Road riders with two chainrings need to change ring while pedalling, using a lever on the frame. Many frames have no brazed fitting for this, so bicycle makers and repair shops need a clamp-on front derailleur. It goes on the bare seat tube of a finished frame and over a chain that is already joined.

The lever only pulls, and friction holds it where the rider leaves it. Pulling must bring the large ring, and letting go the small one. A mechanic must be able to set both ends of the travel with a screwdriver, and the settings must stay put. The unit lives in rain, grit and road salt.

We plan 50,000 a year. The maker is a bicycle-component firm with casting, machining, moulding, sheet-metal, forging, sintering, welding, heat treatment and finishing in house or at regular suppliers. It buys standard hardware.

**It must fit**
- Steel seat tube, 28.6 mm (28.5 at least), wall 0.6 to 0.9 mm
- Rings of 42 and 52 teeth, 39 and 46.5 mm outboard of the tube's axis
- Half-inch chain, 8 mm wide
- 1.2 mm cable, rising from below behind the tube

| Target | Value |
|---|---|
| Sideways travel | 9 mm or more |
| Rise toward the large ring | 3 mm or more |
| Change of cage angle to the rings | 2° at most |
| Clear width for the chain | 11 mm or more |
| Cable for a full shift | 11 mm at most |
| Cable pull, no chain load | 50 N at most |
| Return push, leaving the large ring | 25 N or more |
| Chain's side load | 40 N |
| Hard pull on the cable, without slip or damage | 300 N |
| Reach outboard of the tube's axis | 65 mm at most |
| Height | 105 mm at most |
| Mass | 145 g at most |
| Life | 50,000 shifts; 96 h salt spray without red rust |

# The design

**What the rings and the lever ask**

The rings are 7.5 mm apart, and the cage must pass each a little to make the chain climb or drop. I take 10.2 mm of travel. The cage's middle then runs from 37.7 to 47.9 mm outboard, about 1.4 mm past each ring.

Two loads size the parts. The chain pushes sideways with 40 N. A hard pull of 300 N drives the mechanism against its outer stop. The clamp must resist that pull without crushing a thin tube.

**Keeping the cage parallel**

| Guide | At the brief's limits | Verdict |
|---|---|---|
| One swinging arm | Even 80 mm long, it tilts 10.2/80 rad = 7° | Fails the 2° limit |
| Sliding rod | A 20 mm bearing with gritty friction of 0.3 jams when pushed 20/(2 × 0.3) = 33 mm off its axis; the chain runs about that far below | No margin |
| Two equal links | Cage stays parallel, apart from play | Chosen |

The links are 21.5 mm between pins and lean outward from 8° to 38°. Travel is 21.5 × (sin 38° − sin 8°) = 10.2 mm, and rise is 21.5 × (cos 8° − cos 38°) = 4.3 mm. Links of 15 mm would need 47° of swing for the same travel, and would wind the spring that much further.

The outer link carries the cable arm. At mid travel the cable pulls 17.2 mm from the link's pin, so a shift takes 2 × 17.2 × sin 15° = 8.9 mm of cable.

**Getting round the tube**

| Clamp | Result |
|---|---|
| One split band, sprung open | Opening a 2.7 mm band from 16 to 21.5 mm radius, to pass the tube, strains it 1.35 × (1/16 − 1/21.5) = 2 %, far past yield |
| Two halves, two bolts | Works, but there is a loose half to drop and two bolts to balance |
| Hinged halves, one bolt | Chosen; the jaw opens 105° |

The M5 bolt is limited to 5 N m, which gives about 5/(0.2 × 0.005) = 5 kN. The lugs' tips stand 0.6 mm apart on the tube. As the bolt is tightened they meet and become a fulcrum, so the jaw's 4.6 mm lug is supported at both ends. Behind its tip the body's face falls away by 5°, so the bolt can go on drawing the band tight. The bolt's ball-ended collar swivels in a dished washer, which keeps the tilting lug from bending the bolt.

I estimate 290 to 340 MPa across the jaw's bolt hole. That is above the yield of 6061-T6, so the jaw is 7075, overaged to T73 against stress corrosion. A greased bolt, with 0.15 in place of 0.2, pulls 6.7 kN and brings 390 to 450 MPa. Forged 7075-T73 yields at about 390 MPa, so the jaw's lug must be thickened before release. The body's lug is nearly twice as thick and stays 6061-T6.

**Return spring**

Between the outer link's upper cheeks the body fills the space. The outer lower pivot has 11.8 mm free between the link's front cheek and the cage's rear ear, so the coil goes there. It has 5.2 turns of 1.8 mm wire, with one leg on the cage's bridge and one on the link's web.

Blackened wire would rust within 96 h of salt spray, so the wire carries 80 g/m² of zinc-aluminium. I estimate that the spray takes 0.5 g/m² an hour, or 96 × 0.5 = 48 g/m² in all. The coat is 0.012 mm thick and softer than steel, which costs the spring about 3 % of its rate.

Its rate is about 10.3 N mm per degree. It is wound 37° at the inner stop and 67° at the outer. Settling against its acetal sleeve takes back an estimated 10°. That leaves about 590 N mm at the outer stop:
- at the cage, 590/16.9 = 35 N
- at the cable, 590/18.3 = 32 N

**Stops that must take a hand's full force**

At the outer stop 300 N acts 18.3 mm from the pin, making 5.5 N m. The spring resists 0.6 of it. The inner link takes the remaining 4.9 N m to its stop screw on a 6.4 mm lever, about 760 N. Its shoulder there has a 5 mm radius, which keeps the contact pressure near 1,350 MPa on the hardened link. To take that undented, the screw needs a yield of about 1,350/1.8 = 750 MPa; its hardening isn't specified yet, and must be.

Both M4 stop screws stand upright, where a screwdriver reaches them. Nylon plugs press on their threads and hold the setting.

**A cage that opens for the chain**

The plates stand 12.5 mm apart. A screw and spacer at the tail come out to let a joined chain in. The screw's low head saves room beside the crank. The inner plate reaches about 10 mm lower at the nose, because the chain on the small ring lies 20 mm nearer the crank's axis.

In one flat blank the rear ear and the inner plate would overlap. The cage is therefore two pressings, lapped over the bridge and copper brazed.

**Materials and processes at 50,000 a year**

Forging dies pay at this volume. Milling from bar would cut away most of the metal, and die casting gives less ductile lugs. Steel is out: the mass limit leaves 15 g, which steel, 2.9 times as heavy, would use up on the first 8 g of alloy replaced.

| Pieces | Material | Process | What it asks of the shape |
|---|---|---|---|
| Body, outer link | 6061-T6 | Forge, mill, drill, polish | 3° draft, round edges, 1.1 mm stock on the tube seat and the link's front face |
| Jaw | 7075-T73 | Forge with grain along the band, mill, polish, clear anodise | The same |
| Inner link | C45 | Blank, ream, harden, chrome | Flat outline, round corners |
| Cage plates | DC01, 1.4 and 1.8 mm | Press, fold, braze, case-harden, chrome | One thickness each; inside radii of 1 mm at the folds, 0.7 mm at the rim |
| Clamp bolt, pivot bolt, stop screws, hinge pin | 23MnB4 | Cold head; roll threads | Threads end short of heads |
| Link pin | C10C | Head, roll groove, grind, zinc | Plain steps |
| Rivet | 304 stainless | Head, anneal, drill the tail | Soft hollow tail |
| Washers | DC01 | Stamp, chrome | Flat or coined |
| Spring | Spring steel wire, zinc-aluminium coated | Coil, stress relieve | Legs formed 37° further open |
| Sleeve; tail spacer | Acetal; 304 stainless | Cut from tube | Plain ends |

Bought: M5 × 8 cable bolt, M4 × 20 tail screw and its nut, E-clip, 3 × 10 grooved pin, nylon plugs.

**Order of assembly**

1. Braze the cage, then finish its holes.
2. Rivet the inner link to the rear ear with 3 kN at most. The annealed shoulder yields at 18.9 mm² × 205 MPa = 3.9 kN.
3. Put in sleeve and spring, then the outer link, leaning outward with the spring slack, and the pivot bolt.
4. Press the plugs into the body. Hang the inner link on its grooved pin.
5. Swing the outer link up, which winds the spring, and press in the link pin.
6. Add the jaw, peen its hinge pin, and fit the clip.
7. Run in the stop screws. Fit the tail spacer, nut and screw, then the cable and clamp bolts with their washers.

**Check against the brief**

| Target | Result | Verdict |
|---|---|---|
| Travel 9 mm | 10.2 mm | Met |
| Rise 3 mm | 4.3 mm | Met |
| Angle 2° | About 1.4° if all pivot play adds up | Met |
| Clear width 11 mm | 12.5 mm | Met |
| Cable 11 mm | 8.9 mm | Met |
| Cable pull 50 N | 32 N; about 40 N with friction | Met |
| Return push 25 N | 35 N; about 28 N after friction | To be tested |
| Chain load 40 N | The inner plate's neck bends and twists; not proven, so its stress and give at 40 N must first be worked out | To be tested |
| Hard pull 300 N | Stop calculated, but its screw's hardness is still to be set; link pin, arm and grip not proven, and their loads are to be calculated before release. Against a standing chain the cage can spread | Missed against a standing chain; the rest to be tested |
| Reach 65 mm | 58 mm at the outer stop; 59 mm with that screw backed out | Met |
| Height 105 mm | 94 mm | Met |
| Mass 145 g | 130 g | Met |
| Shift life | – | To be tested |
| 96 h salt spray | Blackened steel would rust sooner, so the tail spacer is 304 stainless and the spring's wire is coated. The spray takes about 48 of the coat's 80 g/m², but the wire's cut ends are bare and must be proved in it before release | To be tested |
| Bare tube, joined chain | Jaw and tail both open | Met |

Weak spots that remain:
- 5 N m on the clamp bolt is a limit, not a starting point. The fitting sheet gives it as such.
- On a thin, undersized tube with a slack bolt, I estimate the grip at only 570 N. Nor is it shown that a 0.6 mm wall bears the squeeze of a greased bolt at 5 N m; the wall's stress has to be worked out, then tried on such a tube.
- 7075 under steady tension can crack in salt. Overaging to T73 and the sealed anodic film greatly reduce that risk but don't remove it. A jaw that parts drops the derailleur into the moving chain and can throw the rider, so before release jaws clamped at 5 N m by greased bolts, which pull hardest, must outlast weeks of wetting and drying in salt water.
- The pivot bolt is zinc plated, against a chromed cage, so it will corrode first; the spray must show that it lasts 96 h without red rust. The same goes for the spring's coated leg on the cage's bridge, where the coat will go faster than the 48 g/m² estimated.
- Zinc takes the link pin's 0.04 mm of play to about 0.03 mm.
- A shift forced against a standing chain can still spread the cage. The brief allows no damage at 300 N, so the buyer must say whether that holds with the chain standing; if it does, the cage's neck must be recalculated for that pull, and will grow heavier, by no more than the 15 g that the mass limit leaves for neck and jaw lug together.

The model below still has the cage's present neck and the jaw's 4.6 mm lug.

design.py (build123d, millimetres) builds the pieces and their assembly, and ends with product, the parts list, where each made piece names the folder of its shop programs.

FILE: design.py
"""Clamp-on front derailleur for two chainrings. x runs to the rear, y outward from the seat tube, z up along it."""
from math import cos, radians, sin, sqrt, tan

from build123d import *


def polar(radius, angle, about=(0, 0)):
    return about[0] + radius * cos(radians(angle)), about[1] + radius * sin(radians(angle))


# Outlines are lists of corners, each with its radius.
# Clamp: the origin lies on the tube's axis, level with the clamp bolt
CLAMP_Z = 61.3  # above the cage's tail
TUBE_D, RING_R = 28.6, 17  # seat for a standard 1 1/8 inch seat tube
DRAFT, EDGE_R, BORE_STOCK = 3, 0.9, 1.1  # of the forgings
BODY_FACE, JAW_FACE, JAW_SEAT = -0.4, -1, -5.6  # x of the lugs' faces
# The lugs stand apart on the tube. As the bolt is tightened their tips spring together and become a fulcrum, so that the
# slender lug is borne at both ends; behind the tips the body's face falls away, and the bolt goes on drawing the band tight.
LUG_RELIEF, FULCRUM_W = 5, 3.7  # degrees; length of the body's milled tip
CLAMP_TORQUE = 5  # N m on the clamp bolt, and no more: the limit for the fitter
BOLT_Y, BOLT_HOLE, SPOT_D, SPOT_R = -22, 5.5, 11, 1
HINGE, HINGE_D, KNUCKLE_R = (-0.8, 19.5), 4, 4.6
TONGUE_H, FORK_H, KNUCKLE_H = 6.4, 6.6, 13.2
M4, M5 = 4, 5

# Linkage: a parallelogram of four pivots (y, z)
LINK_L, REST, SWING = 21.5, 8, 30  # the links lean out by REST on the low stop, by REST + SWING on the high one
OUTER_TOP, INNER_TOP = (33, 12.2), (21.5, 6.7)  # how far out the pivots lie
OUTER_LOW, INNER_LOW = polar(LINK_L, REST - 90, OUTER_TOP), polar(LINK_L, REST - 90, INNER_TOP)
PIN_D, PIN_SEAT, PIVOT_D, RIVET_EYE, RIVET_D = 4, 3.95, 6, 5, 3.5  # the link pin is pressed into its seat in the body
DOWEL_D, DOWEL_L, DOWEL_X, DOWEL_RIDGES, DOWEL_EYE = 3, 10, 6.6, 3.1, 3.1  # its grooved end bites into the body
PLAY, EYE_PLAY, END_PLAY = 0.08, 0.1, 0.2  # of the peened pins; in the hardened inner link; along the pivots
PIN_PLAY, PIVOT_PLAY = 0.04, 0.05  # of the ground link pin and pivot bolt

# Body
BODY_PROFILE = [(BOLT_Y - 6.7, -6.7, 6.6), (26.5, -6.7, 3), (26.5, 6.9, 2), (38.3, 6.9, 5.2), (38.3, 13.8, 5.2), (31.5, 26.4, 3),
                (16, 26.4, 6), (-10, 13.2, 20), (-19, 6.7, 6), (BOLT_Y - 6.7, 6.7, 6.6)]  # y, z at the rear face
FLANK = [(3, -31.5, 0), (RING_R, -7.5, 10), (RING_R, 55, 0), (45, 55, 0), (45, -31.5, 0)]  # x, y of the room behind the body
FRONT = [(-2, -8, 0), (6.4, -8, 0), (6.4, 5, 40), (8.6, 28, 0), (-2, 28, 0)]  # x, z of the room in front of its tower
RECESS, RECESS_DEPTH = [(-16, -2.4, 4), (9, -2.4, 2), (9, 17.5, 2), (-16, 5, 4)], 1  # y, z
TONGUE = [(8, 11, 0), (8, 24.7, 0), (-5.4, 24, 4.6), (-5.4, 14.9, 4.6), (2, 14.5, 6)]  # x, y of the hinge's tongue, which lets the tube pass
TONGUE_ROOT, TONGUE_FORGED_H = 6, 9.2  # its faces are milled up to this x
BOSS_X, BOSS_FORGED_X, BOSS_D = 2.6, 2, 8.8  # carries the link pin, and is faced to fit the link
LINK_X, LINK_T = 12.5, 3  # middle and thickness of the inner link
SLOT_W, SLOT_R, SLOT_AT = LINK_T + 2 * END_PLAY, 18, (31.4, 2.8)  # the slot's round floor, whose lip is the link's last stop inward
SCREW_YS, TAPPED_TO = (17, 28), 8.5  # low and high limit screw
PLUGS = list(zip(SCREW_YS, (22, 23.3)))  # each screw squeezes a nylon plug against the floor of a cross hole
PLUG_D, PLUG_L, PLUG_SEAT, PLUG_FLOOR = 3, 2, 2.9, 15.9

# Jaw
JAW_R, KNUCKLE_BACK_R = 19, 4.7  # the band thickens toward lug and knuckle
JAW_HALF = [(BOLT_Y - 6.2, 6.2, 6.1), (-15, 6.2, 15), (0, 10.6, 8), (11.5, 7, 12), (26, 7, 0)]  # y, z at the knuckle's tip
FORK_X, JAW_BLENDS = TONGUE[2][0] - 0.4, (4, 14)  # floor of the fork; radii from ring to lug and knuckle
JAW_SWING = -0.8, 105  # from lug on lug until the fork's floor meets the tongue

# Outer link: the origin lies on the link pin
LINK_FRONT, CHEEK_IN, EYE_IN, ARM_IN, LINK_REAR = -0.1, BOSS_X - END_PLAY, 16.2, RING_R + END_PLAY, 20.5  # x of its faces
LINK_PROFILE = [(-6, 5.3, 3), (-5.5, -LINK_L - 5.5, 5.4), (10, -LINK_L - 5.5, 6), (10.5, 5.3, 6)]  # y, z
WEB_Y = 7  # the web joins the two cheeks on the outer side
FRONT_STOCK = 1.1  # the front face is milled with the channel, as far as the web, so that the cage's ear turns free
EYE_REAR, EYE_BOSS_R = 21.2, 4.2  # a rolled thread ends short of its shoulder, so a boss lengthens the eye
CHANNEL = [(CHEEK_IN, 8, 0), (CHEEK_IN, -30, 0), (EYE_IN, -30, 0), (EYE_IN, -17.5, 0), (ARM_IN, -14, 5), (ARM_IN, 8, 0)]  # x, z
ARM_L, ARM_ANGLE, ARM_X = 15, 131, 25  # the arm's reach inward
ARM_PROFILE = [(-3, -8, 0), (ARM_L + 5.5, -5.6, 5), (ARM_L + 7.5, 0, 2), (ARM_L + 5, 5.6, 5), (-1.5, 7.5, 0)]  # along, across
CRANK = [(-4, LINK_REAR - 0.2, 0), (6.5, LINK_REAR - 0.2, 3), (10.7, ARM_X, 2), (30, ARM_X, 0), (30, ARM_X - 3, 0), (11.9, ARM_X - 3, 1),
         (7.5, ARM_IN + 0.2, 2.5), (-4, ARM_IN + 0.2, 0)]  # along, x
ANCHOR, ANCHOR_X = polar(ARM_L, ARM_ANGLE), 18.7  # tapped boss of the cable bolt, ribbed to the crank
ANCHOR_BOSS = [(4, -2.5, 1.5), (ARM_L + 4.2, -4.6, 4), (ARM_L + 4.2, 4.6, 4), (4, 2.5, 1.5)]  # along, across
GROOVE_Y, GROOVE_R, GROOVE_DEPTH = -3.7, 0.7, 0.4  # takes a 1.2 mm cable, and points straight down at mid travel

# Inner link: the origin lies on the dowel. Its shoulders meet the limit screws' flat tips; the broad one takes the cable's pull
EYE_R, SHOULDER_R, PAD_R = 5.3, 1.5, 5
INNER_LINK = [(-5.1, 6.1, SHOULDER_R), (-6.3, -13, 20), (-EYE_R, -LINK_L - EYE_R, 5), (EYE_R, -LINK_L - EYE_R, 5), (2.5, -8.5, 8),
              (10.5, -2, SHOULDER_R), (8.3, 0.5, PAD_R)]

# Cage: the origin lies on the inner plate's open face, level with its top
CAGE_Y, CAGE_Z = 30, -16
INNER_T, OUTER_T, CAGE_W = 1.4, 1.8, 12.5  # CAGE_W passes an 8 mm chain
BEND_R, RIM_R = 1, 0.7
NECK = 0.7, 13.2  # x of the bridge's edges
TAIL, TAIL_R, TAIL_HOLE = (79, -40.2), 5.1, 4.3
RIM_W, LAP_R = RIM_R + INNER_T, BEND_R + INNER_T
# The rear ear and the inner plate would overlap in one blank, so the inner plate laps over the bridge, butts on two pips and is brazed
LAP, PIP_D, PIP_H = (LAP_R, 9), 2, 0.8  # y of the lap
PIPS = [(x, LAP[1] + PIP_D / 2) for x in (NECK[0] + 3.2, NECK[1] - 3.2)]
TRAY = [(NECK[0] - RIM_W, 12, 0), (NECK[0] - RIM_W, -4.5, 3), (-19.6, -8.9, 9.4), (-19.6, -25.1, 9.4), (28.7, -30.2, 220),
        (70, TAIL[1] - TAIL_R, 15), *[(*polar(TAIL_R / cos(radians(30)), a, TAIL), 2.4) for a in (-60, 0, 60)],
        (69, TAIL[1] + TAIL_R, 12), (42.2, -17.3, 190), (NECK[1] + RIM_W, -6.7, 4.5), (NECK[1] + RIM_W, 12, 0)]  # x, z
# The rim stands high round the nose, and round the tail, where it keeps the nut from turning
RIM_TOP = [(-21, -2.5, 0), (1.5, -2.5, 2), (3.5, -1, 2), (65, -1, 20), (74, -2.5, 20), (86, -2.5, 0), (86, -6, 0), (-21, -6, 0)]  # x, y
RIM_FADE = [(-0.3, 0, 0), (-0.3, -3.2, 2), (-2.8, -7, 0), (-6, -7, 0), (-6, 0, 0)]  # y, z: the rim runs out toward the neck
RIM_ENDS = [(NECK[0], -2.5, 0), (NECK[1], -2.5, 0), (15.3, -5.9, 2), (20, -7.3, 0), (20, 13, 0), (-6, 13, 0), (-6, -4.8, 0),
            (-1.7, -4.4, 2)]  # x, z of what is trimmed off at the neck
OUTER_Y, BRIDGE_Z, EAR_ROOT = INNER_T + CAGE_W, -INNER_T - OUTER_T, BEND_R - INNER_T
OUTER_PLATE = [(NECK[0], BRIDGE_Z - BEND_R, 0), (NECK[0], -6.2, 1.4), (-16, -0.3, 6.5), (-16, -15, 5.5), (38, -18.4, 110),
               (*polar(6, -82, TAIL), 4.1), (*polar(6, 8, TAIL), 4.1), (45.5, -10.7, 125), (NECK[1], -5, 0.9),
               (NECK[1], BRIDGE_Z - BEND_R, 0)]  # x, z; its lower edge follows a ring of 52 teeth
SLOTS, SLOTS_W = [((36, -15), (46.8, -19.7)), ((54.3, -23.5), (63, -29.4))], 3.5
EAR_XS, EAR_Y = (NECK[0] - BEND_R - OUTER_T, NECK[1] + BEND_R), 11.2  # their front faces and outer edge
EAR_HOLE, RIVET_HOLE = [(y - CAGE_Y, z - CAGE_Z) for y, z in (OUTER_LOW, INNER_LOW)]
FRONT_EAR = [(EAR_Y, EAR_ROOT, 0), (EAR_Y, 12, 5), (0.9, 12, 5), (0.9, 4, 4), (LAP[0], 1.5, 4), (LAP[0], EAR_ROOT, 0)]  # y, z
REAR_EAR = [(EAR_Y, EAR_ROOT, 0), (EAR_Y, 14, 5), (-10.8, 6.3, 4.9), (-10.8, -3.9, 5), (-0.6, -3.9, 4.2), (-0.6, 1.6, 1),
            (LAP[0], 1.6, 1), (LAP[0], EAR_ROOT, 0)]

# Spring: the front leg lies over the bend of the cage's bridge and reaches past it, the rear leg presses on the link's web.
# It pushes the cage inward with 35 N from the high stop, and holds it on the low stop with 13 N.
WIRE_D, COIL_R, COIL_PITCH, COIL_X, COIL_TURNS = 1.8, 5.1, 1.85, 3.45, 5
CAGE_LEG, LINK_LEG, LEG_ANGLES, PRELOAD = 7.5, 12.6, (-78.5, 3.5), 37
WRAP = 360 * COIL_TURNS + LEG_ANGLES[1] - LEG_ANGLES[0]
# The sleeve carries the coil from end to end, and is a tenth under its inside, because the coil closes as it is wound
SLEEVE = 7.5, 6.2, EAR_XS[1] - CHEEK_IN - 2 * END_PLAY  # outside, bore, length

# Fasteners
HEAD_R, RUN_OUT = 0.5, 1.5  # edge of a round head; plain shank under a head
CLAMP_BOLT_L, CLAMP_AF, CLAMP_HEAD_H, CLAMP_DOME = 15, 8, 4.2, 1.1
COLLAR_D, COLLAR_H, COLLAR_GROOVE = 7.8, 4.7, (7, 1.9, 3.1)
BALL_R, DISH_D, DISH_CONE = 6.5, 7.2, 120  # the collar's ball end swivels in the dished washer, so the lug can't bend the bolt
CLAMP_WASHER, CABLE_WASHER, SPACER = (9, 5.3, 1.2), (9.3, 5.3, 2), (7, 4.6, CAGE_W)  # outside, bore, length
PIVOT_L, PIVOT_THREAD_L, PIVOT_RELIEF = EYE_IN - EAR_XS[0] + END_PLAY, EYE_REAR - EYE_IN, (3.1, 0.8)
PIVOT_AF, PIVOT_HEAD_H, PIVOT_DOME = 7, 2.9, 0.7
SCREW_L, SCREW_HEAD, SCREW_SLOT = 18, (5.5, 2.8), (1, 1.3)  # limit screws
PIN_L, PIN_HEAD, PIN_GROOVE = 23, (6, 1.3), (3.2, 21, 21.7)  # groove for a DIN 6799 clip
HINGE_HEAD, HINGE_DIMPLE, HINGE_PEEN = (5.4, 1), (3, 0.5), (5.6, 0.8)  # diameter, height
RIVET_HEAD, RIVET_SHOULDER, RIVET_PEEN = (10, 2), LINK_T + 2 * END_PLAY, (4.8, 0.4)
# The rivet's tail is hollow and annealed, so that its wall rolls over onto the ear before the shoulder can swell in the link's eye
RIVET_BORE, RIVET_MOUTH_R, RIVET_FLOOR = 2.7, 0.4, 0.3 - RIVET_SHOULDER - OUTER_T  # the bore ends just inside the ear
RIVET_POINT = RIVET_FLOOR + RIVET_BORE / 2 / tan(radians(118 / 2))  # the drill's point leaves the tail's root solid
RIVET_FORCE = 3  # kN on the orbital riveter, and no more: the shoulder yields at 3.9
CABLE_BOLT_L, TAIL_SCREW_L = 8, 20  # the tail screw has a low head, to clear the crank

UP = (Align.CENTER, Align.CENTER, Align.MIN)
DOWN = (Align.CENTER, Align.CENTER, Align.MAX)
FULCRUM_Y = BODY_PROFILE[0][0] + FULCRUM_W
ARM = Plane((ARM_X, 0, 0), x_dir=(0, *polar(1, ARM_ANGLE)), z_dir=(1, 0, 0))
ARM_SIDE = Plane((0, 0, 0), x_dir=ARM.x_dir, z_dir=ARM.x_dir.cross(ARM.z_dir))


def rounded(corners, inset=0):
    """The face inside the corners (u, v, radius), moved inward by inset."""
    with BuildLine() as line:
        FilletPolyline([c[:2] for c in corners], radius=[c[2] for c in corners], close=True)
    face = Face(line.wire().offset_2d(-inset) if inset else line.wire())
    return face if face.normal_at().Z > 0 else -face


def disc(at, d):
    return Face(Wire.make_circle(d / 2)).moved(Location(at))


def rim_of(faces):
    """The edges round a patch of faces."""
    edges = [edge for face in faces for edge in face.edges()]
    return [edge for edge in edges if edges.count(edge) == 1]


def drafted(face, plane, depth, angle=DRAFT):
    """The face on the plane, carried forward by depth with the die's draft."""
    with BuildPart() as part:
        extrude(plane * face, amount=-depth)
        draft(part.faces().filter_by(lambda f: abs(f.normal_at().X) < 0.5), plane, -angle)
    return part.part


def body_recess():
    """The shallow panel that wraps round the flank and the rear face."""
    with BuildPart() as recess:
        add(drafted(rounded(RECESS), Plane.YZ.offset(RING_R + 1), 10, DRAFT + 2))
        extrude(rounded(FLANK, -RECESS_DEPTH), amount=30, both=True, mode=Mode.INTERSECT)
    return recess.part


def forged_body():
    """The rear half of the clamp, rising to a tower that carries the upper pivots and the limit screws."""
    with BuildPart() as tongue:
        extrude(rounded(TONGUE), amount=6, both=True)
        add(drafted(Face.make_rect(60, TONGUE_FORGED_H), Plane.YZ.offset(TONGUE[0][0] + 1), 15), mode=Mode.INTERSECT)
        fillet([e for e in rim_of(tongue.faces().filter_by(lambda f: abs(f.normal_at().Z) > 0.5)) if e.center().X < 7], EDGE_R)
    with BuildPart() as body:
        add(drafted(rounded(BODY_PROFILE), Plane.YZ.offset(RING_R + 1), RING_R + 2 - BODY_FACE))
        split(bisect_by=Plane((BODY_FACE, FULCRUM_Y, 0), z_dir=(*polar(1, -LUG_RELIEF), 0)))
        fillet(body.faces().sort_by(Axis.X)[0].edges(), EDGE_R)
        extrude(rounded(FLANK), amount=30, both=True, mode=Mode.SUBTRACT)
        fillet(rim_of(body.faces().filter_by(lambda f: f.normal_at().X > 0.5)), EDGE_R)
        with BuildSketch(Plane.XZ):
            add(rounded(FRONT))
        extrude(amount=-40, mode=Mode.SUBTRACT)
        front = body.faces().filter_by(lambda f: f.normal_at().X < -0.9 and f.center().X > 1)
        fillet([e for e in rim_of(front) if e.center().Y > 1], EDGE_R)
        with Locations((-BORE_STOCK, 0)):
            Cylinder(TUBE_D / 2 - BORE_STOCK, 60, mode=Mode.SUBTRACT)
        add(drafted(disc(OUTER_TOP, BOSS_D), Plane.YZ.offset(FRONT[3][0]), FRONT[3][0] - BOSS_FORGED_X))  # the link pin's boss
        fillet(body.edges().filter_by(lambda e: abs(e.center().X - BOSS_FORGED_X) < 0.01 and e.center().Y > 25), EDGE_R)
        add(tongue)
        add(body_recess(), mode=Mode.SUBTRACT)
    return body.part


def make_body():
    with BuildPart() as body:
        add(forged_body())
        Cylinder(TUBE_D / 2, 60, mode=Mode.SUBTRACT)
        with Locations([(TONGUE_ROOT, HINGE[1], side * (TONGUE_H / 2 + 1)) for side in (1, -1)]):  # the tongue's faces
            Box(12, 13, 2, align=(Align.MAX, Align.CENTER, Align.CENTER), mode=Mode.SUBTRACT)
        with Locations((BODY_FACE, FULCRUM_Y)):  # the lug's tip
            Box(2, 2 * FULCRUM_W, 14, align=(Align.MAX, Align.CENTER, Align.CENTER), mode=Mode.SUBTRACT)
        with Locations(HINGE):
            Cylinder(HINGE_D / 2, 10, mode=Mode.SUBTRACT)
        with Locations(Plane.YZ.offset(LINK_X)), Locations(SLOT_AT):
            Cylinder(SLOT_R, SLOT_W, mode=Mode.SUBTRACT)
        with Locations(Plane.YZ.offset(BOSS_X)), Locations(OUTER_TOP):
            Cylinder(BOSS_D / 2, 2, align=DOWN, mode=Mode.SUBTRACT)
        with BuildSketch(Plane.YZ):
            add([disc(OUTER_TOP, PIN_SEAT), disc(INNER_TOP, DOWEL_D), disc((BOLT_Y, 0), M5)])
        extrude(amount=20, both=True, mode=Mode.SUBTRACT)
        with Locations([(LINK_X, y, TAPPED_TO) for y in SCREW_YS]):
            Cylinder(M4 / 2, 20, align=UP, mode=Mode.SUBTRACT)
        with Locations(Plane.YZ.offset(PLUG_FLOOR)), Locations(PLUGS):
            Cylinder(PLUG_SEAT / 2, 10, align=DOWN, mode=Mode.SUBTRACT)
    return body.part


def forged_jaw():
    """The front half of the clamp: a band that is widest at the front, between a lug and a knuckle."""
    with BuildPart() as jaw:
        profile = rounded(JAW_HALF + [(y, -z, r) for y, z, r in JAW_HALF[::-1]])
        add(drafted(profile, Plane.YZ.offset(HINGE[0] + KNUCKLE_R + 0.5), 22))
        with BuildSketch() as plan:
            add(disc((JAW_R - RING_R, 0), 2 * JAW_R))
            add(rounded([(JAW_SEAT, 0, 0), (JAW_SEAT, -30, 0), (20, -30, 0), (20, 0, 0)]))
            with Locations((HINGE[0] + 10, HINGE[1])):
                SlotCenterToCenter(20, 2 * KNUCKLE_R)
            fillet(plan.vertices().sort_by_distance((JAW_SEAT, -RING_R, 0))[0], JAW_BLENDS[0])
            fillet(plan.vertices().sort_by_distance((JAW_SEAT, RING_R, 0))[0], JAW_BLENDS[1])
        extrude(amount=12, both=True, mode=Mode.INTERSECT)
        outside = jaw.faces().filter_by(lambda f: abs(f.normal_at().Z) < 1e-4 and f.normal_at().X < 0.5 and f.center().Y > BOLT_Y - 5)
        fillet([e for e in rim_of(outside) if e.center().X < HINGE[0] + KNUCKLE_R + 0.2], EDGE_R)
        with BuildSketch():  # split face, back of the knuckle and bore
            with Locations((JAW_FACE, 0)):
                Rectangle(20, 60, align=(Align.MIN, Align.CENTER))
            add(disc(HINGE, 2 * KNUCKLE_BACK_R), mode=Mode.SUBTRACT)
            Circle(TUBE_D / 2 - BORE_STOCK)
        extrude(amount=12, both=True, mode=Mode.SUBTRACT)
        with Locations(Location((JAW_SEAT, BOLT_Y, 0), (0, -90, 0))):  # the washer's seat, with a round root
            add(revolved([(0, 0, 0), (SPOT_D / 2, 0, SPOT_R), (SPOT_D / 2 + 0.6, 7, 0), (0, 7, 0)]), mode=Mode.SUBTRACT)
    return jaw.part


def make_jaw():
    with BuildPart() as jaw:
        add(forged_jaw())
        Cylinder(TUBE_D / 2, 30, mode=Mode.SUBTRACT)
        for z, height in ((0, FORK_H), (KNUCKLE_H / 2 + 1, 2), (-KNUCKLE_H / 2 - 1, 2)):  # fork and knuckle faces
            with Locations((FORK_X, HINGE[1], z)):
                Box(12, 14, height, align=(Align.MIN, Align.CENTER, Align.CENTER), mode=Mode.SUBTRACT)
        with Locations(HINGE):
            Cylinder(HINGE_D / 2, 20, mode=Mode.SUBTRACT)
        with Locations(Plane.YZ.offset(JAW_SEAT)), Locations((BOLT_Y, 0)):
            Cylinder(BOLT_HOLE / 2, 12, mode=Mode.SUBTRACT)
    return jaw.part

def forged_link():
    """A block for the two cheeks, and the cranked cable arm with its boss and groove."""
    with BuildPart() as anchor:
        add(drafted(rounded(ANCHOR_BOSS), ARM.offset(-2), ARM_X - 2 - ANCHOR_X))
        fillet(anchor.faces().sort_by(Axis.X)[0].edges(), EDGE_R)
        split(bisect_by=Plane(ARM.from_local_coords((CRANK[1][0] + 0.5, 0, -5.5)), z_dir=ARM.x_dir - ARM.z_dir))
    with BuildPart() as arm:
        add(drafted(rounded(ARM_PROFILE), ARM.offset(1), 10))
        with BuildSketch(ARM_SIDE):
            add(rounded(CRANK))
        extrude(amount=8, both=True, mode=Mode.INTERSECT)
        broad = arm.faces().filter_by(lambda f: abs(f.normal_at().X) > 0.5)
        fillet([e for e in rim_of(broad) if e.center().dot(ARM.x_dir) > 0], EDGE_R)
        add(anchor)
        with Locations(Location((ARM_X, *ANCHOR), (-REST - SWING / 2, 0, 0))), Locations((GROOVE_R - GROOVE_DEPTH, GROOVE_Y)):
            Cylinder(GROOVE_R, 20, mode=Mode.SUBTRACT)
    with BuildPart() as link:
        add(drafted(rounded(LINK_PROFILE), Plane.YZ.offset(LINK_REAR), LINK_REAR - LINK_FRONT + FRONT_STOCK))
        fillet(rim_of(link.faces().filter_by(Axis.X)), EDGE_R)
        add(arm)
        with Locations(Plane.YZ.offset(LINK_REAR)), Locations((0, -LINK_L)):
            Cone(EYE_BOSS_R, EYE_BOSS_R - 0.4, EYE_REAR - LINK_REAR, align=UP)
    return link.part

def make_outer_link():
    with BuildPart() as link:
        add(forged_link())
        with BuildSketch(Plane.XZ.offset(-WEB_Y)):
            add(rounded(CHANNEL))
        extrude(amount=17, mode=Mode.SUBTRACT)
        with Locations((LINK_FRONT, WEB_Y)):  # the front face
            Box(2, 17, 60, align=(Align.MAX, Align.MAX, Align.CENTER), mode=Mode.SUBTRACT)
        with BuildSketch(Plane.YZ.offset(LINK_FRONT)):
            add([disc((0, 0), PIN_D), disc((0, -LINK_L), M4), disc(ANCHOR, M5)])
        extrude(amount=30, mode=Mode.SUBTRACT)
        with Locations(Plane.YZ), Locations((0, -LINK_L)):
            Cylinder(PIVOT_D / 2, 10, mode=Mode.SUBTRACT)
    return link.part


def make_inner_link():
    with BuildPart() as link:
        with BuildSketch():
            add(rounded(INNER_LINK))
            add([disc((0, 0), DOWEL_EYE), disc((0, -LINK_L), RIVET_EYE)], mode=Mode.SUBTRACT)
        extrude(amount=LINK_T)
    return link.part


def dish(inset):
    """The inner plate's dish before it is trimmed: its outside, or with an inset its inside."""
    with BuildPart() as part:
        with BuildSketch(Plane.XZ.offset(inset - INNER_T)):
            add(rounded(TRAY, inset))
        extrude(amount=5)
        fillet([e for e in part.faces().sort_by(Axis.Y)[-1].edges() if e.center().Z < 10], RIM_W - inset)
    return part.part


def fold(y0, y1, top, thickness):
    """Section (y, z) of a leaf from y0 to y1 that bends down at y0."""
    way, radius = (1 if y1 > y0 else -1), BEND_R + thickness
    with BuildSketch() as section:
        with Locations((y0 + way * radius, top - radius)):
            quadrant = (Align.MAX if way > 0 else Align.MIN, Align.MIN)
            Circle(radius)
            Circle(BEND_R, mode=Mode.SUBTRACT)
            Rectangle(radius, radius, align=quadrant, mode=Mode.INTERSECT)
        add(rounded([(y, z, 0) for y, z in ((y0 + way * radius, top), (y1, top), (y1, top - thickness), (y0 + way * radius, top - thickness))]))
    return section.sketch


def make_inner_plate():
    with BuildPart() as plate:
        add(dish(0))
        add(dish(INNER_T), mode=Mode.SUBTRACT)
        extrude(rounded(RIM_TOP), amount=50, both=True, mode=Mode.SUBTRACT)
        extrude(Plane.YZ * rounded(RIM_FADE), amount=30, both=True, mode=Mode.SUBTRACT)
        with BuildSketch(Plane.XZ):
            add([rounded(RIM_ENDS), disc(TAIL, TAIL_HOLE)])
        extrude(amount=6, both=True, mode=Mode.SUBTRACT)
        with BuildSketch(Plane.YZ.offset(NECK[0])):
            add(fold(0, LAP[1], 0, INNER_T))
            with Locations((0, -LAP_R)):
                Rectangle(INNER_T, 1, align=(Align.MIN, Align.MAX))
        extrude(amount=NECK[1] - NECK[0])
    return plate.part


def make_outer_plate():
    with BuildPart() as plate:
        with BuildSketch(Plane.XZ.offset(-OUTER_Y)):
            add(rounded(OUTER_PLATE))
            add(disc(TAIL, TAIL_HOLE), mode=Mode.SUBTRACT)
            for start, end in SLOTS:
                SlotCenterPoint((Vector(start) + Vector(end)) / 2, end, SLOTS_W, mode=Mode.SUBTRACT)
        extrude(amount=-OUTER_T)
        with BuildSketch(Plane.YZ.offset(NECK[0])):  # bridge
            add(fold(OUTER_Y + OUTER_T, LAP[0], -INNER_T, OUTER_T))
        extrude(amount=NECK[1] - NECK[0])
        with BuildSketch(Plane((0, LAP[0], 0), x_dir=(1, 0, 0), z_dir=(0, 1, 0))):  # roots of the ears
            add([fold(x, sum(NECK) / 2, -BRIDGE_Z, OUTER_T) for x in (EAR_XS[0], EAR_XS[1] + OUTER_T)])
        extrude(amount=EAR_Y - LAP[0])
        with Locations([(*at, -INNER_T) for at in PIPS]):  # half-sheared
            Cylinder(PIP_D / 2, PIP_H, align=UP)
            with Locations((0, 0, -OUTER_T)):
                Cylinder(PIP_D / 2, PIP_H, align=UP, mode=Mode.SUBTRACT)
        for x, ear in zip(EAR_XS, (FRONT_EAR, REAR_EAR)):
            with BuildSketch(Plane.YZ.offset(x)):
                add(rounded(ear))
                add([disc(EAR_HOLE, PIVOT_D), disc(RIVET_HOLE, RIVET_D)], mode=Mode.SUBTRACT)
            extrude(amount=OUTER_T)
    return plate.part


def spring_path():
    with BuildLine() as path:
        coil = Helix(COIL_PITCH, COIL_PITCH * WRAP / 360, COIL_R, mode=Mode.PRIVATE)
        add([coil.trim(k / 12, (k + 1) / 12) for k in range(12)])
        Line(coil @ 0 - (0, CAGE_LEG), coil @ 0)
        Line(coil @ 1, coil @ 1 + polar(LINK_LEG, WRAP + 90))
    return path.wire()


def make_spring():
    path = spring_path()
    with BuildPart() as spring:
        with BuildSketch(path ^ 0):
            Circle(WIRE_D / 2)
        sweep(path=path, is_frenet=True)
    return spring.part


def revolved(corners):
    """A solid about z from corners (radius, z, corner radius)."""
    with BuildPart() as part:
        with BuildSketch(Plane.XZ):
            add(rounded(corners))
        revolve(axis=Axis.Z)
    return part.part


def corner_r(across):
    """The radius of a round head that trims to a full hexagon."""
    return round(across / 2 / cos(radians(30)) + 0.1, 1)


def hexagon_head(across, height, dome):
    corner = corner_r(across)
    with BuildPart() as head:
        with BuildSketch(Plane.XZ):
            with BuildLine():
                Polyline((0, height), (0, 0), (corner, 0), (corner, height - dome))
                TangentArc((0, height), (corner, height - dome), tangent=(1, 0))
            make_face()
        revolve(axis=Axis.Z)
        with BuildSketch():
            RegularPolygon(across / 2, 6, major_radius=False)
        extrude(amount=height, mode=Mode.INTERSECT)
    return head.part


def ball_height(r):
    """How far the collar's ball end has risen from the shank at this radius."""
    return sqrt(BALL_R ** 2 - (M5 / 2) ** 2) - sqrt(BALL_R ** 2 - r ** 2)


def make_clamp_bolt():
    with BuildPart() as bolt:
        Cylinder(COLLAR_D / 2, COLLAR_H, align=UP)
        with Locations((0, 0, ball_height(BALL_R))):
            Sphere(BALL_R, mode=Mode.INTERSECT)
        Cylinder(M5 / 2, CLAMP_BOLT_L, align=DOWN)
        chamfer(bolt.faces().sort_by(Axis.Z)[0].edges(), 0.5)
        d, start, end = COLLAR_GROOVE
        add(revolved([(d / 2, start, 0), (COLLAR_D, start, 0), (COLLAR_D, end, 0), (d / 2, end, 0)]), mode=Mode.SUBTRACT)
        with Locations((0, 0, COLLAR_H)):
            add(hexagon_head(CLAMP_AF, CLAMP_HEAD_H, CLAMP_DOME))
    return bolt.part


def make_pivot_bolt():
    with BuildPart() as bolt:
        with Locations((0, 0, -PIVOT_L - PIVOT_RELIEF[1])):
            Cylinder(M4 / 2, PIVOT_THREAD_L - PIVOT_RELIEF[1], align=DOWN)
            chamfer(bolt.faces().sort_by(Axis.Z)[0].edges(), 0.4)
            Cylinder(PIVOT_RELIEF[0] / 2, PIVOT_RELIEF[1], align=UP)
        Cylinder((PIVOT_D - PIVOT_PLAY) / 2, PIVOT_L, align=DOWN)
        add(hexagon_head(PIVOT_AF, PIVOT_HEAD_H, PIVOT_DOME))
    return bolt.part


def make_limit_screw():
    with BuildPart() as screw:
        Cylinder(M4 / 2, SCREW_L, align=DOWN)
        chamfer(screw.faces().sort_by(Axis.Z)[0].edges(), 0.4)
        Cylinder(SCREW_HEAD[0] / 2, SCREW_HEAD[1], align=UP)
        fillet(screw.faces().sort_by(Axis.Z)[-1].edges(), HEAD_R)
        with Locations((0, 0, SCREW_HEAD[1])):
            Box(2 * SCREW_HEAD[0], *SCREW_SLOT, align=DOWN, mode=Mode.SUBTRACT)
    return screw.part


def headed(head, *steps):
    """A pin: a head (diameter, height) on z = 0, and below it steps (diameter, length)."""
    with BuildPart() as pin:
        Cylinder(head[0] / 2, head[1], align=UP)
        fillet(pin.faces().sort_by(Axis.Z)[-1].edges(), HEAD_R)
        z = 0
        for d, length in steps:
            with Locations((0, 0, z)):
                Cylinder(d / 2, length, align=DOWN)
            z -= length
        fillet(pin.faces().sort_by(Axis.Z)[0].edges(), 0.3)
    return pin.part


def make_link_pin():
    d, start, end = PIN_GROOVE
    return headed(PIN_HEAD, (PIN_D - PIN_PLAY, start), (d, end - start), (PIN_D - PIN_PLAY, PIN_L - end))


def make_hinge_pin():
    with BuildPart() as pin:
        add(headed(HINGE_HEAD, (HINGE_D - PLAY, KNUCKLE_H), HINGE_PEEN))
        with Locations((0, 0, HINGE_HEAD[1])):
            Cone(0, HINGE_DIMPLE[0] / 2, HINGE_DIMPLE[1], align=DOWN, mode=Mode.SUBTRACT)
    return pin.part


def make_rivet():
    with BuildPart() as rivet:
        add(headed(RIVET_HEAD, (RIVET_EYE - EYE_PLAY, RIVET_SHOULDER), (RIVET_D - PLAY, OUTER_T), RIVET_PEEN))
        with Locations((0, 0, RIVET_FLOOR)):
            Cylinder(RIVET_BORE / 2, OUTER_T, align=DOWN, mode=Mode.SUBTRACT)
            Cone(RIVET_BORE / 2, 0, RIVET_POINT - RIVET_FLOOR, align=UP, mode=Mode.SUBTRACT)
        fillet(rivet.faces().sort_by(Axis.Z)[0].inner_wires()[0].edges(), RIVET_MOUTH_R)
    return rivet.part


def ring(outside, bore, length):
    with BuildPart() as part:
        Cylinder(outside / 2, length, align=UP)
        Hole(bore / 2)
    return part.part


def make_cable_washer():
    with BuildPart() as washer:
        add(ring(*CABLE_WASHER))
        fillet(washer.faces().sort_by(Axis.Z)[-1].outer_wire().edges(), 0.4)
    return washer.part


def make_clamp_washer():
    outside, bore, thickness = CLAMP_WASHER
    with BuildPart() as washer:
        Cylinder(outside / 2, thickness, align=UP)
        with Locations((0, 0, thickness)):
            CounterSinkHole(bore / 2, DISH_D / 2, counter_sink_angle=DISH_CONE)
    return washer.part


def make_spacer():
    return ring(*SPACER)


def make_sleeve():
    return ring(*SLEEVE)


# Bought parts
def hexagon(across, height):
    face, corner, bevel = 0.45 * across, 0.58 * across, 0.075 * across
    with BuildPart() as part:
        add(revolved([(r, z, 0) for r, z in ((0, 0), (face, 0), (corner, bevel), (corner, height - bevel), (face, height), (0, height))]))
        with BuildSketch():
            RegularPolygon(across / 2, 6, major_radius=False)
        extrude(amount=height, mode=Mode.INTERSECT)
    return part.part


def make_cable_bolt():
    with BuildPart() as bolt:
        Cylinder(M5 / 2, CABLE_BOLT_L, align=DOWN)
        chamfer(bolt.faces().sort_by(Axis.Z)[0].edges(), 0.6)
        add(hexagon(8, 3.5))
    return bolt.part


def make_tail_nut():
    with BuildPart() as nut:
        add(hexagon(7, 3.2))
        Hole(M4 / 2)
    return nut.part


def make_tail_screw():
    with BuildPart() as screw:
        Cylinder(M4 / 2, TAIL_SCREW_L, align=DOWN)
        chamfer(screw.faces().sort_by(Axis.Z)[0].edges(), 0.45)
        add(revolved([(0, 0, 0), (3.8, 0, 0), (3.8, 0.9, 1), (1.8, 2.2, 0.8), (0, 2.2, 0)]))
        with BuildSketch(Plane.XY.offset(2.2)):
            RegularPolygon(2.5 / 2, 6, major_radius=False)
        extrude(amount=-1.5, mode=Mode.SUBTRACT)
        with Locations((0, 0, -TAIL_SCREW_L)):  # the hollow that rolling leaves in the tip
            Cone(1.2, 0, 0.25, align=UP, mode=Mode.SUBTRACT)
    return screw.part


def make_clip():
    with BuildPart() as clip:
        with BuildSketch():
            Circle(3.5)
            Circle(PIN_GROOVE[0] / 2, mode=Mode.SUBTRACT)
            Polygon((0, -1.3), (4, -1.7), (4, 1.7), (0, 1.3), align=None, mode=Mode.SUBTRACT)
        extrude(amount=0.6)
    return clip.part


def make_dowel():
    with BuildPart() as dowel:
        Cylinder(DOWEL_D / 2, DOWEL_L, align=UP)
        chamfer(dowel.faces().sort_by(Axis.Z)[-1].edges(), 0.3)
        with PolarLocations(DOWEL_RIDGES / 2 - 0.4, 3, start_angle=30):  # the ridges that its grooves throw up
            Cone(0.4, 0.3, DOWEL_L / 2, align=UP)
    return dowel.part


def make_plug():
    with BuildPart() as plug:
        Cylinder(PLUG_D / 2, PLUG_L, align=DOWN)
        with Locations((0, 0, LINK_X - PLUG_FLOOR)):  # where the screw bites in
            Cylinder(M4 / 2, 2 * PLUG_D, rotation=(90, 0, 0), mode=Mode.SUBTRACT)
    return plug.part


def rearward(x, at, turn=0):
    """A place at x on the pivot (y, z), with its z pointing to the rear."""
    return Pos(x, at[0], at[1] + CLAMP_Z) * Plane.YZ.location * Rot(0, 0, turn)


def forward(x, at, turn=0):
    return rearward(x, at, turn) * Rot(180, 0, 0)


def point(x, at):
    return [x, at[0], at[1] + CLAMP_Z]


CLAMP = Pos(0, 0, CLAMP_Z)
CAGE = CLAMP * Pos(0, CAGE_Y, CAGE_Z)
CABLE_AT = polar(ARM_L, ARM_ANGLE + REST, OUTER_TOP)
SEATED = polar(BALL_R, DISH_CONE / 2)[0]  # the radius at which the ball touches the dish
COLLAR_X = JAW_SEAT - CLAMP_WASHER[2] + ball_height(SEATED) + (DISH_D / 2 - SEATED) / tan(radians(DISH_CONE / 2))
PIN_X = LINK_FRONT - END_PLAY
COIL = rearward(COIL_X, OUTER_LOW, LEG_ANGLES[0])
# Each limit screw is run in until it meets its shoulder at that end of the swing
SCREW_TIPS = [(y, INNER_TOP[1] + rounded(INNER_LINK).rotate(Axis.Z, lean).bounding_box().max.Y)
              for y, lean in zip(SCREW_YS, (REST, REST + SWING))]

if __name__ == "__main__":
    tail = CAGE * Pos(TAIL[0], 0, TAIL[1]) * Rot(-90, 0, 0)
    limit_screw, plug = make_limit_screw(), make_plug()
    assembly = Compound(children=[
        CLAMP * make_body(),  # Body-1
        CLAMP * make_jaw(),  # Jaw-1
        CLAMP * Location((*HINGE, -KNUCKLE_H / 2), (180, 0, 0)) * make_hinge_pin(),  # Hinge pin-1
        forward(JAW_SEAT, (BOLT_Y, 0)) * make_clamp_washer(),  # Clamp washer-1
        forward(COLLAR_X, (BOLT_Y, 0), 30) * make_clamp_bolt(),  # Clamp bolt-1
        CLAMP * Location((0, *OUTER_TOP), (REST, 0, 0)) * make_outer_link(),  # Outer link-1
        forward(PIN_X, OUTER_TOP) * make_link_pin(),  # Link pin-1
        rearward(PIN_X + PIN_GROOVE[1], OUTER_TOP, 80) * make_clip(),  # Clip-1
        rearward(ARM_X, CABLE_AT) * make_cable_washer(),  # Cable washer-1
        rearward(ARM_X + CABLE_WASHER[2], CABLE_AT, -8) * make_cable_bolt(),  # Cable bolt-1
        rearward(LINK_X - LINK_T / 2, INNER_TOP, REST) * make_inner_link(),  # Inner link-1
        rearward(DOWEL_X, INNER_TOP) * make_dowel(),  # Dowel-1
        forward(EAR_XS[1] - RIVET_SHOULDER, INNER_LOW) * make_rivet(),  # Rivet-1
        forward(EYE_IN - PIVOT_L, OUTER_LOW, 18) * make_pivot_bolt(),  # Pivot bolt-1
        rearward(CHEEK_IN + END_PLAY, OUTER_LOW) * make_sleeve(),  # Sleeve-1
        COIL * make_spring(),  # Spring-1
        *[CLAMP * Location((LINK_X, y, z + SCREW_L), (0, 0, -30)) * limit_screw for y, z in SCREW_TIPS],  # Limit screw
        *[rearward(PLUG_FLOOR, at) * plug for at in PLUGS],  # Plug
        CAGE * make_inner_plate(),  # Inner plate-1
        CAGE * make_outer_plate(),  # Outer plate-1
        tail * Pos(0, 0, INNER_T) * make_spacer(),  # Spacer-1
        tail * Pos(0, 0, OUTER_Y + OUTER_T) * make_tail_screw(),  # Tail screw-1
        tail * Rot(180, 0, 0) * make_tail_nut(),  # Tail nut-1
    ])

    def thread(male, d, start, end):
        return {"male": male, "d": d, "pitch": {M4: 0.7, M5: 0.8}[d], "from": start, "to": end}

    def made(folder, material, finish, *threads):
        return {"folder": folder, "material": material, "finish": finish, "threads": list(threads)}

    ALLOY, POLISHED, WIRE, BOLT_STEEL = "aluminium 6061-T6", "polished aluminium", "cold-heading steel C10C", "bolt steel 23MnB4"
    X, Y, Z, FRONTWARD, INWARD, BELOW = [1, 0, 0], [0, 1, 0], [0, 0, 1], [-1, 0, 0], [0, -1, 0], [0, 0, -1]
    BOLT_OUT = 360 * 50  # the clamp bolt leaves its thread after 11 turns, and is then drawn clear of the jaw
    legs = [list((COIL * Pos(spring_path() @ end)).position) for end in (0, 1)]
    product = {
        "name": "Clamp-on front derailleur",
        "yearly": 50000,
        "part_of": "bicycle",
        "stands": False,
        "mounted": ["Body-1"],  # it is held by the clamp's friction on the bicycle's seat tube

        "pieces": {
            "Body": made("body", ALLOY, POLISHED, thread(False, M5, [BODY_FACE, BOLT_Y, 0], [10, BOLT_Y, 0]),
                         *[thread(False, M4, [LINK_X, y, 26], [LINK_X, y, SLOT_AT[1] + SLOT_R]) for y in SCREW_YS]),
            "Jaw": made("jaw", "aluminium 7075-T73", POLISHED),  # under a clear, sealed anodic film
            "Outer link": made("outer_link", ALLOY, POLISHED, thread(False, M5, [ARM_X, *ANCHOR], [ANCHOR_X, *ANCHOR]),
                               thread(False, M4, [EYE_IN, 0, -LINK_L], [EYE_REAR, 0, -LINK_L])),
            "Inner link": made("inner_link", "steel C45", "chrome"),
            "Inner plate": made("inner_plate", "steel DC01", "chrome"),  # the brazed cage is case-hardened
            "Outer plate": made("outer_plate", "steel DC01", "chrome"),
            "Clamp bolt": made("clamp_bolt", BOLT_STEEL, "chrome", thread(True, M5, [0, 0, -CLAMP_BOLT_L], [0, 0, -RUN_OUT])),
            "Pivot bolt": made("pivot_bolt", BOLT_STEEL, "zinc steel",
                               thread(True, M4, [0, 0, -PIVOT_L - PIVOT_THREAD_L], [0, 0, -PIVOT_L - PIVOT_RELIEF[1]])),
            "Limit screw": made("limit_screw", BOLT_STEEL, "chrome", thread(True, M4, [0, 0, -SCREW_L], [0, 0, -RUN_OUT])),
            "Link pin": made("link_pin", WIRE, "zinc steel"),
            "Hinge pin": made("hinge_pin", BOLT_STEEL, "zinc steel") | {"set": True},
            "Rivet": made("rivet", "stainless steel 304", "stainless steel") | {"set": True},  # as noble as the chromed cage
            "Cable washer": made("cable_washer", "steel DC01", "chrome"),
            "Clamp washer": made("clamp_washer", "steel DC01", "chrome"),  # plated like the bolt that swivels in it
            "Sleeve": made("sleeve", "acetal (POM)", "black plastic"),
            "Spacer": made("spacer", "stainless steel 304", "stainless steel"),
            "Spring": made("spring", "spring steel", "zinc steel"),  # wound from zinc-aluminium coated wire
            "Cable bolt": {"bought": f"ISO4017 M5x{CABLE_BOLT_L}", "finish": "chrome"},
            "Tail screw": {"bought": f"ISO7380 M4x{TAIL_SCREW_L}", "finish": "chrome"},
            "Tail nut": {"bought": "ISO4032 M4", "finish": "chrome"},
            "Clip": {"bought": "DIN6799 3.2", "finish": "black zinc flake"},
            "Dowel": {"bought": "grooved pin 3 x 10, half-length taper grooves, stainless steel, ISO 8745", "material": "stainless steel 303",
                      "finish": "stainless steel", "grams": 0.55},
            "Plug": {"bought": "nylon thread-locking pellet 3 x 2", "material": "PA6", "finish": "black plastic", "grams": 0.02},
        },

        "bodies": {  # sleeve and washers are free to turn, but are listed with a neighbour
            "frame": ["Body-1", "Dowel-1", "Link pin-1", "Clip-1", "Plug-1", "Plug-2"],
            "jaw": ["Jaw-1", "Hinge pin-1"],
            "clamp bolt": ["Clamp bolt-1", "Clamp washer-1"],
            "outer link": ["Outer link-1", "Pivot bolt-1", "Sleeve-1"],
            "cable bolt": ["Cable bolt-1", "Cable washer-1"],
            "inner link": ["Inner link-1"],
            "cage": ["Outer plate-1", "Inner plate-1", "Rivet-1", "Spacer-1", "Tail screw-1", "Tail nut-1"],
            "low screw": ["Limit screw-1"],
            "high screw": ["Limit screw-2"],
        },
        "joins": [["Inner plate-1", "Outer plate-1", "braze"],  # tacked in a jig that pins the tail holes; copper fills the whole lap
                  ["Rivet-1", "Outer plate-1", "stake"], ["Hinge pin-1", "Jaw-1", "stake"],
                  *[[copy, "Body-1", "press"] for copy in ("Link pin-1", "Dowel-1", "Plug-1", "Plug-2")],
                  ["Clip-1", "Link pin-1", "snap"],
                  # Medium thread locker; the tail screw is undone with a key to admit a chain
                  ["Pivot bolt-1", "Outer link-1", "glue"], ["Tail screw-1", "Tail nut-1", "glue"]],
        "joints": [
            {"name": "shift", "type": "hinge", "on": "frame", "moves": "outer link", "at": point(LINK_X, OUTER_TOP), "axis": X,
             "range": [0, SWING]},  # as the limit screws are set; they move each end 10 degrees in or 4 out
            {"name": "cage pivot", "type": "hinge", "on": "outer link", "moves": "cage", "at": point(LINK_X, OUTER_LOW), "axis": X},
            {"name": "inner pivot", "type": "hinge", "on": "frame", "moves": "inner link", "at": point(LINK_X, INNER_TOP), "axis": X},
            {"name": "clamp bolt", "type": "screw", "on": "frame", "moves": "clamp bolt", "at": point(0, (BOLT_Y, 0)), "axis": FRONTWARD,
             "pitch": 0.8, "range": [0, BOLT_OUT], "comes_out": True},
            {"name": "cable bolt", "type": "screw", "on": "outer link", "moves": "cable bolt", "at": point(ARM_X, CABLE_AT), "axis": X,
             "pitch": 0.8, "range": [0, 360 * 11], "comes_out": True},  # it pinches the bicycle's cable in the arm's groove
            {"name": "jaw", "type": "hinge", "on": "frame", "moves": "jaw", "at": [*HINGE, CLAMP_Z], "axis": BELOW,
             "range": JAW_SWING, "after": {"clamp bolt": BOLT_OUT}, "holds_by": ["Clamp washer-1", "Jaw-1"]},
            *[{"name": name, "type": "screw", "on": "frame", "moves": name, "at": point(LINK_X, tip), "axis": Z, "pitch": 0.7,
               "range": [-600, 360 * 23], "comes_out": True, "after": {"shift": SWING / 2},
               "holds_by": [f"Limit screw-{n}", f"Plug-{n}"]} for n, name, tip in zip((1, 2), ("low screw", "high screw"), SCREW_TIPS)],
        ],
        "loops": [{"between": ["inner link", "cage"], "at": point(LINK_X, INNER_LOW), "axis": X}],
        "stops": [{"joint": "shift", "at": 0, "between": ["Inner link-1", "Limit screw-1"]},
                  {"joint": "shift", "at": SWING, "between": ["Inner link-1", "Limit screw-2"]},
                  {"joint": "jaw", "at": JAW_SWING[1], "between": ["Jaw-1", "Body-1"]}],
        "springs": [{"copy": "Spring-1", "from": ["outer link", legs[1]], "to": ["cage", legs[0]]}],
        "carries": [{"on": ["Inner plate-1"], "newtons": 40, "way": INWARD}],  # the chain, in a shift
        "spec": {"grams": 130, "size": [104, None, 94],  # the loads: the cable, with a hand's full force on the bicycle's lever
                 "loads": [{"on": "Cable bolt-1", "newtons": 300, "way": BELOW}, {"joint": "shift", "newton_metres": 5},
                           {"joint": "clamp bolt", "newton_metres": CLAMP_TORQUE}]},  # and the fitter's spanner
        "order": [
            {"group": "coil", "steps": [{"put": ["Sleeve-1"]}, {"put": ["Spring-1"], "from": X, "travel": 15}]},
            {"group": "cage", "steps": [
                {"put": ["Outer plate-1"]},
                {"put": ["Inner plate-1"], "from": INWARD, "travel": 30},
                {"put": ["Inner link-1"], "from": Z, "travel": 20},
                {"put": ["Rivet-1"], "from": FRONTWARD, "travel": 20},
                {"put": ["@coil"], "from": [0, 1, 1], "travel": 25},
                {"put": ["Outer link-1"], "from": Y, "travel": 35},  # it leans outward, with the spring slack, while the bolt goes in
                {"put": ["Pivot bolt-1"], "from": FRONTWARD, "travel": 30}]},
            {"put": ["Body-1"]},
            {"put": ["Plug-1", "Plug-2"], "from": FRONTWARD, "travel": 16},
            {"put": ["@cage"], "from": Y, "travel": 35},
            {"put": ["Dowel-1"], "from": FRONTWARD, "travel": 25},
            {"put": ["Link pin-1"], "from": FRONTWARD, "travel": 30},  # swinging the link up to it winds the spring
            {"put": ["Jaw-1"], "from": FRONTWARD, "travel": 20},
            {"put": ["Hinge pin-1"], "from": BELOW, "travel": 20},
            {"put": ["Clip-1"], "from": [0, *polar(-1, 80)], "travel": 8},
            {"put": ["Limit screw-1", "Limit screw-2"], "from": Z, "travel": 20},
            {"put": ["Spacer-1"], "from": X, "travel": 15},
            {"put": ["Tail nut-1"], "from": INWARD, "travel": 8},
            {"put": ["Tail screw-1"], "from": Y, "travel": 22},
            {"put": ["Cable washer-1"], "from": X, "travel": 8},
            {"put": ["Cable bolt-1"], "from": X, "travel": 12},
            {"put": ["Clamp washer-1"], "from": FRONTWARD, "travel": 15},
            {"put": ["Clamp bolt-1"], "from": FRONTWARD, "travel": 25},
        ],
        "show": [{"move": {"shift": SWING}, "seconds": 1.5}, {"move": {"shift": 0}, "seconds": 1},
                 {"move": {"shift": SWING}, "seconds": 1.5}, {"move": {"shift": SWING - 6}, "seconds": 0.8},
                 {"move": {"shift": 0}, "seconds": 1.2}],
    }
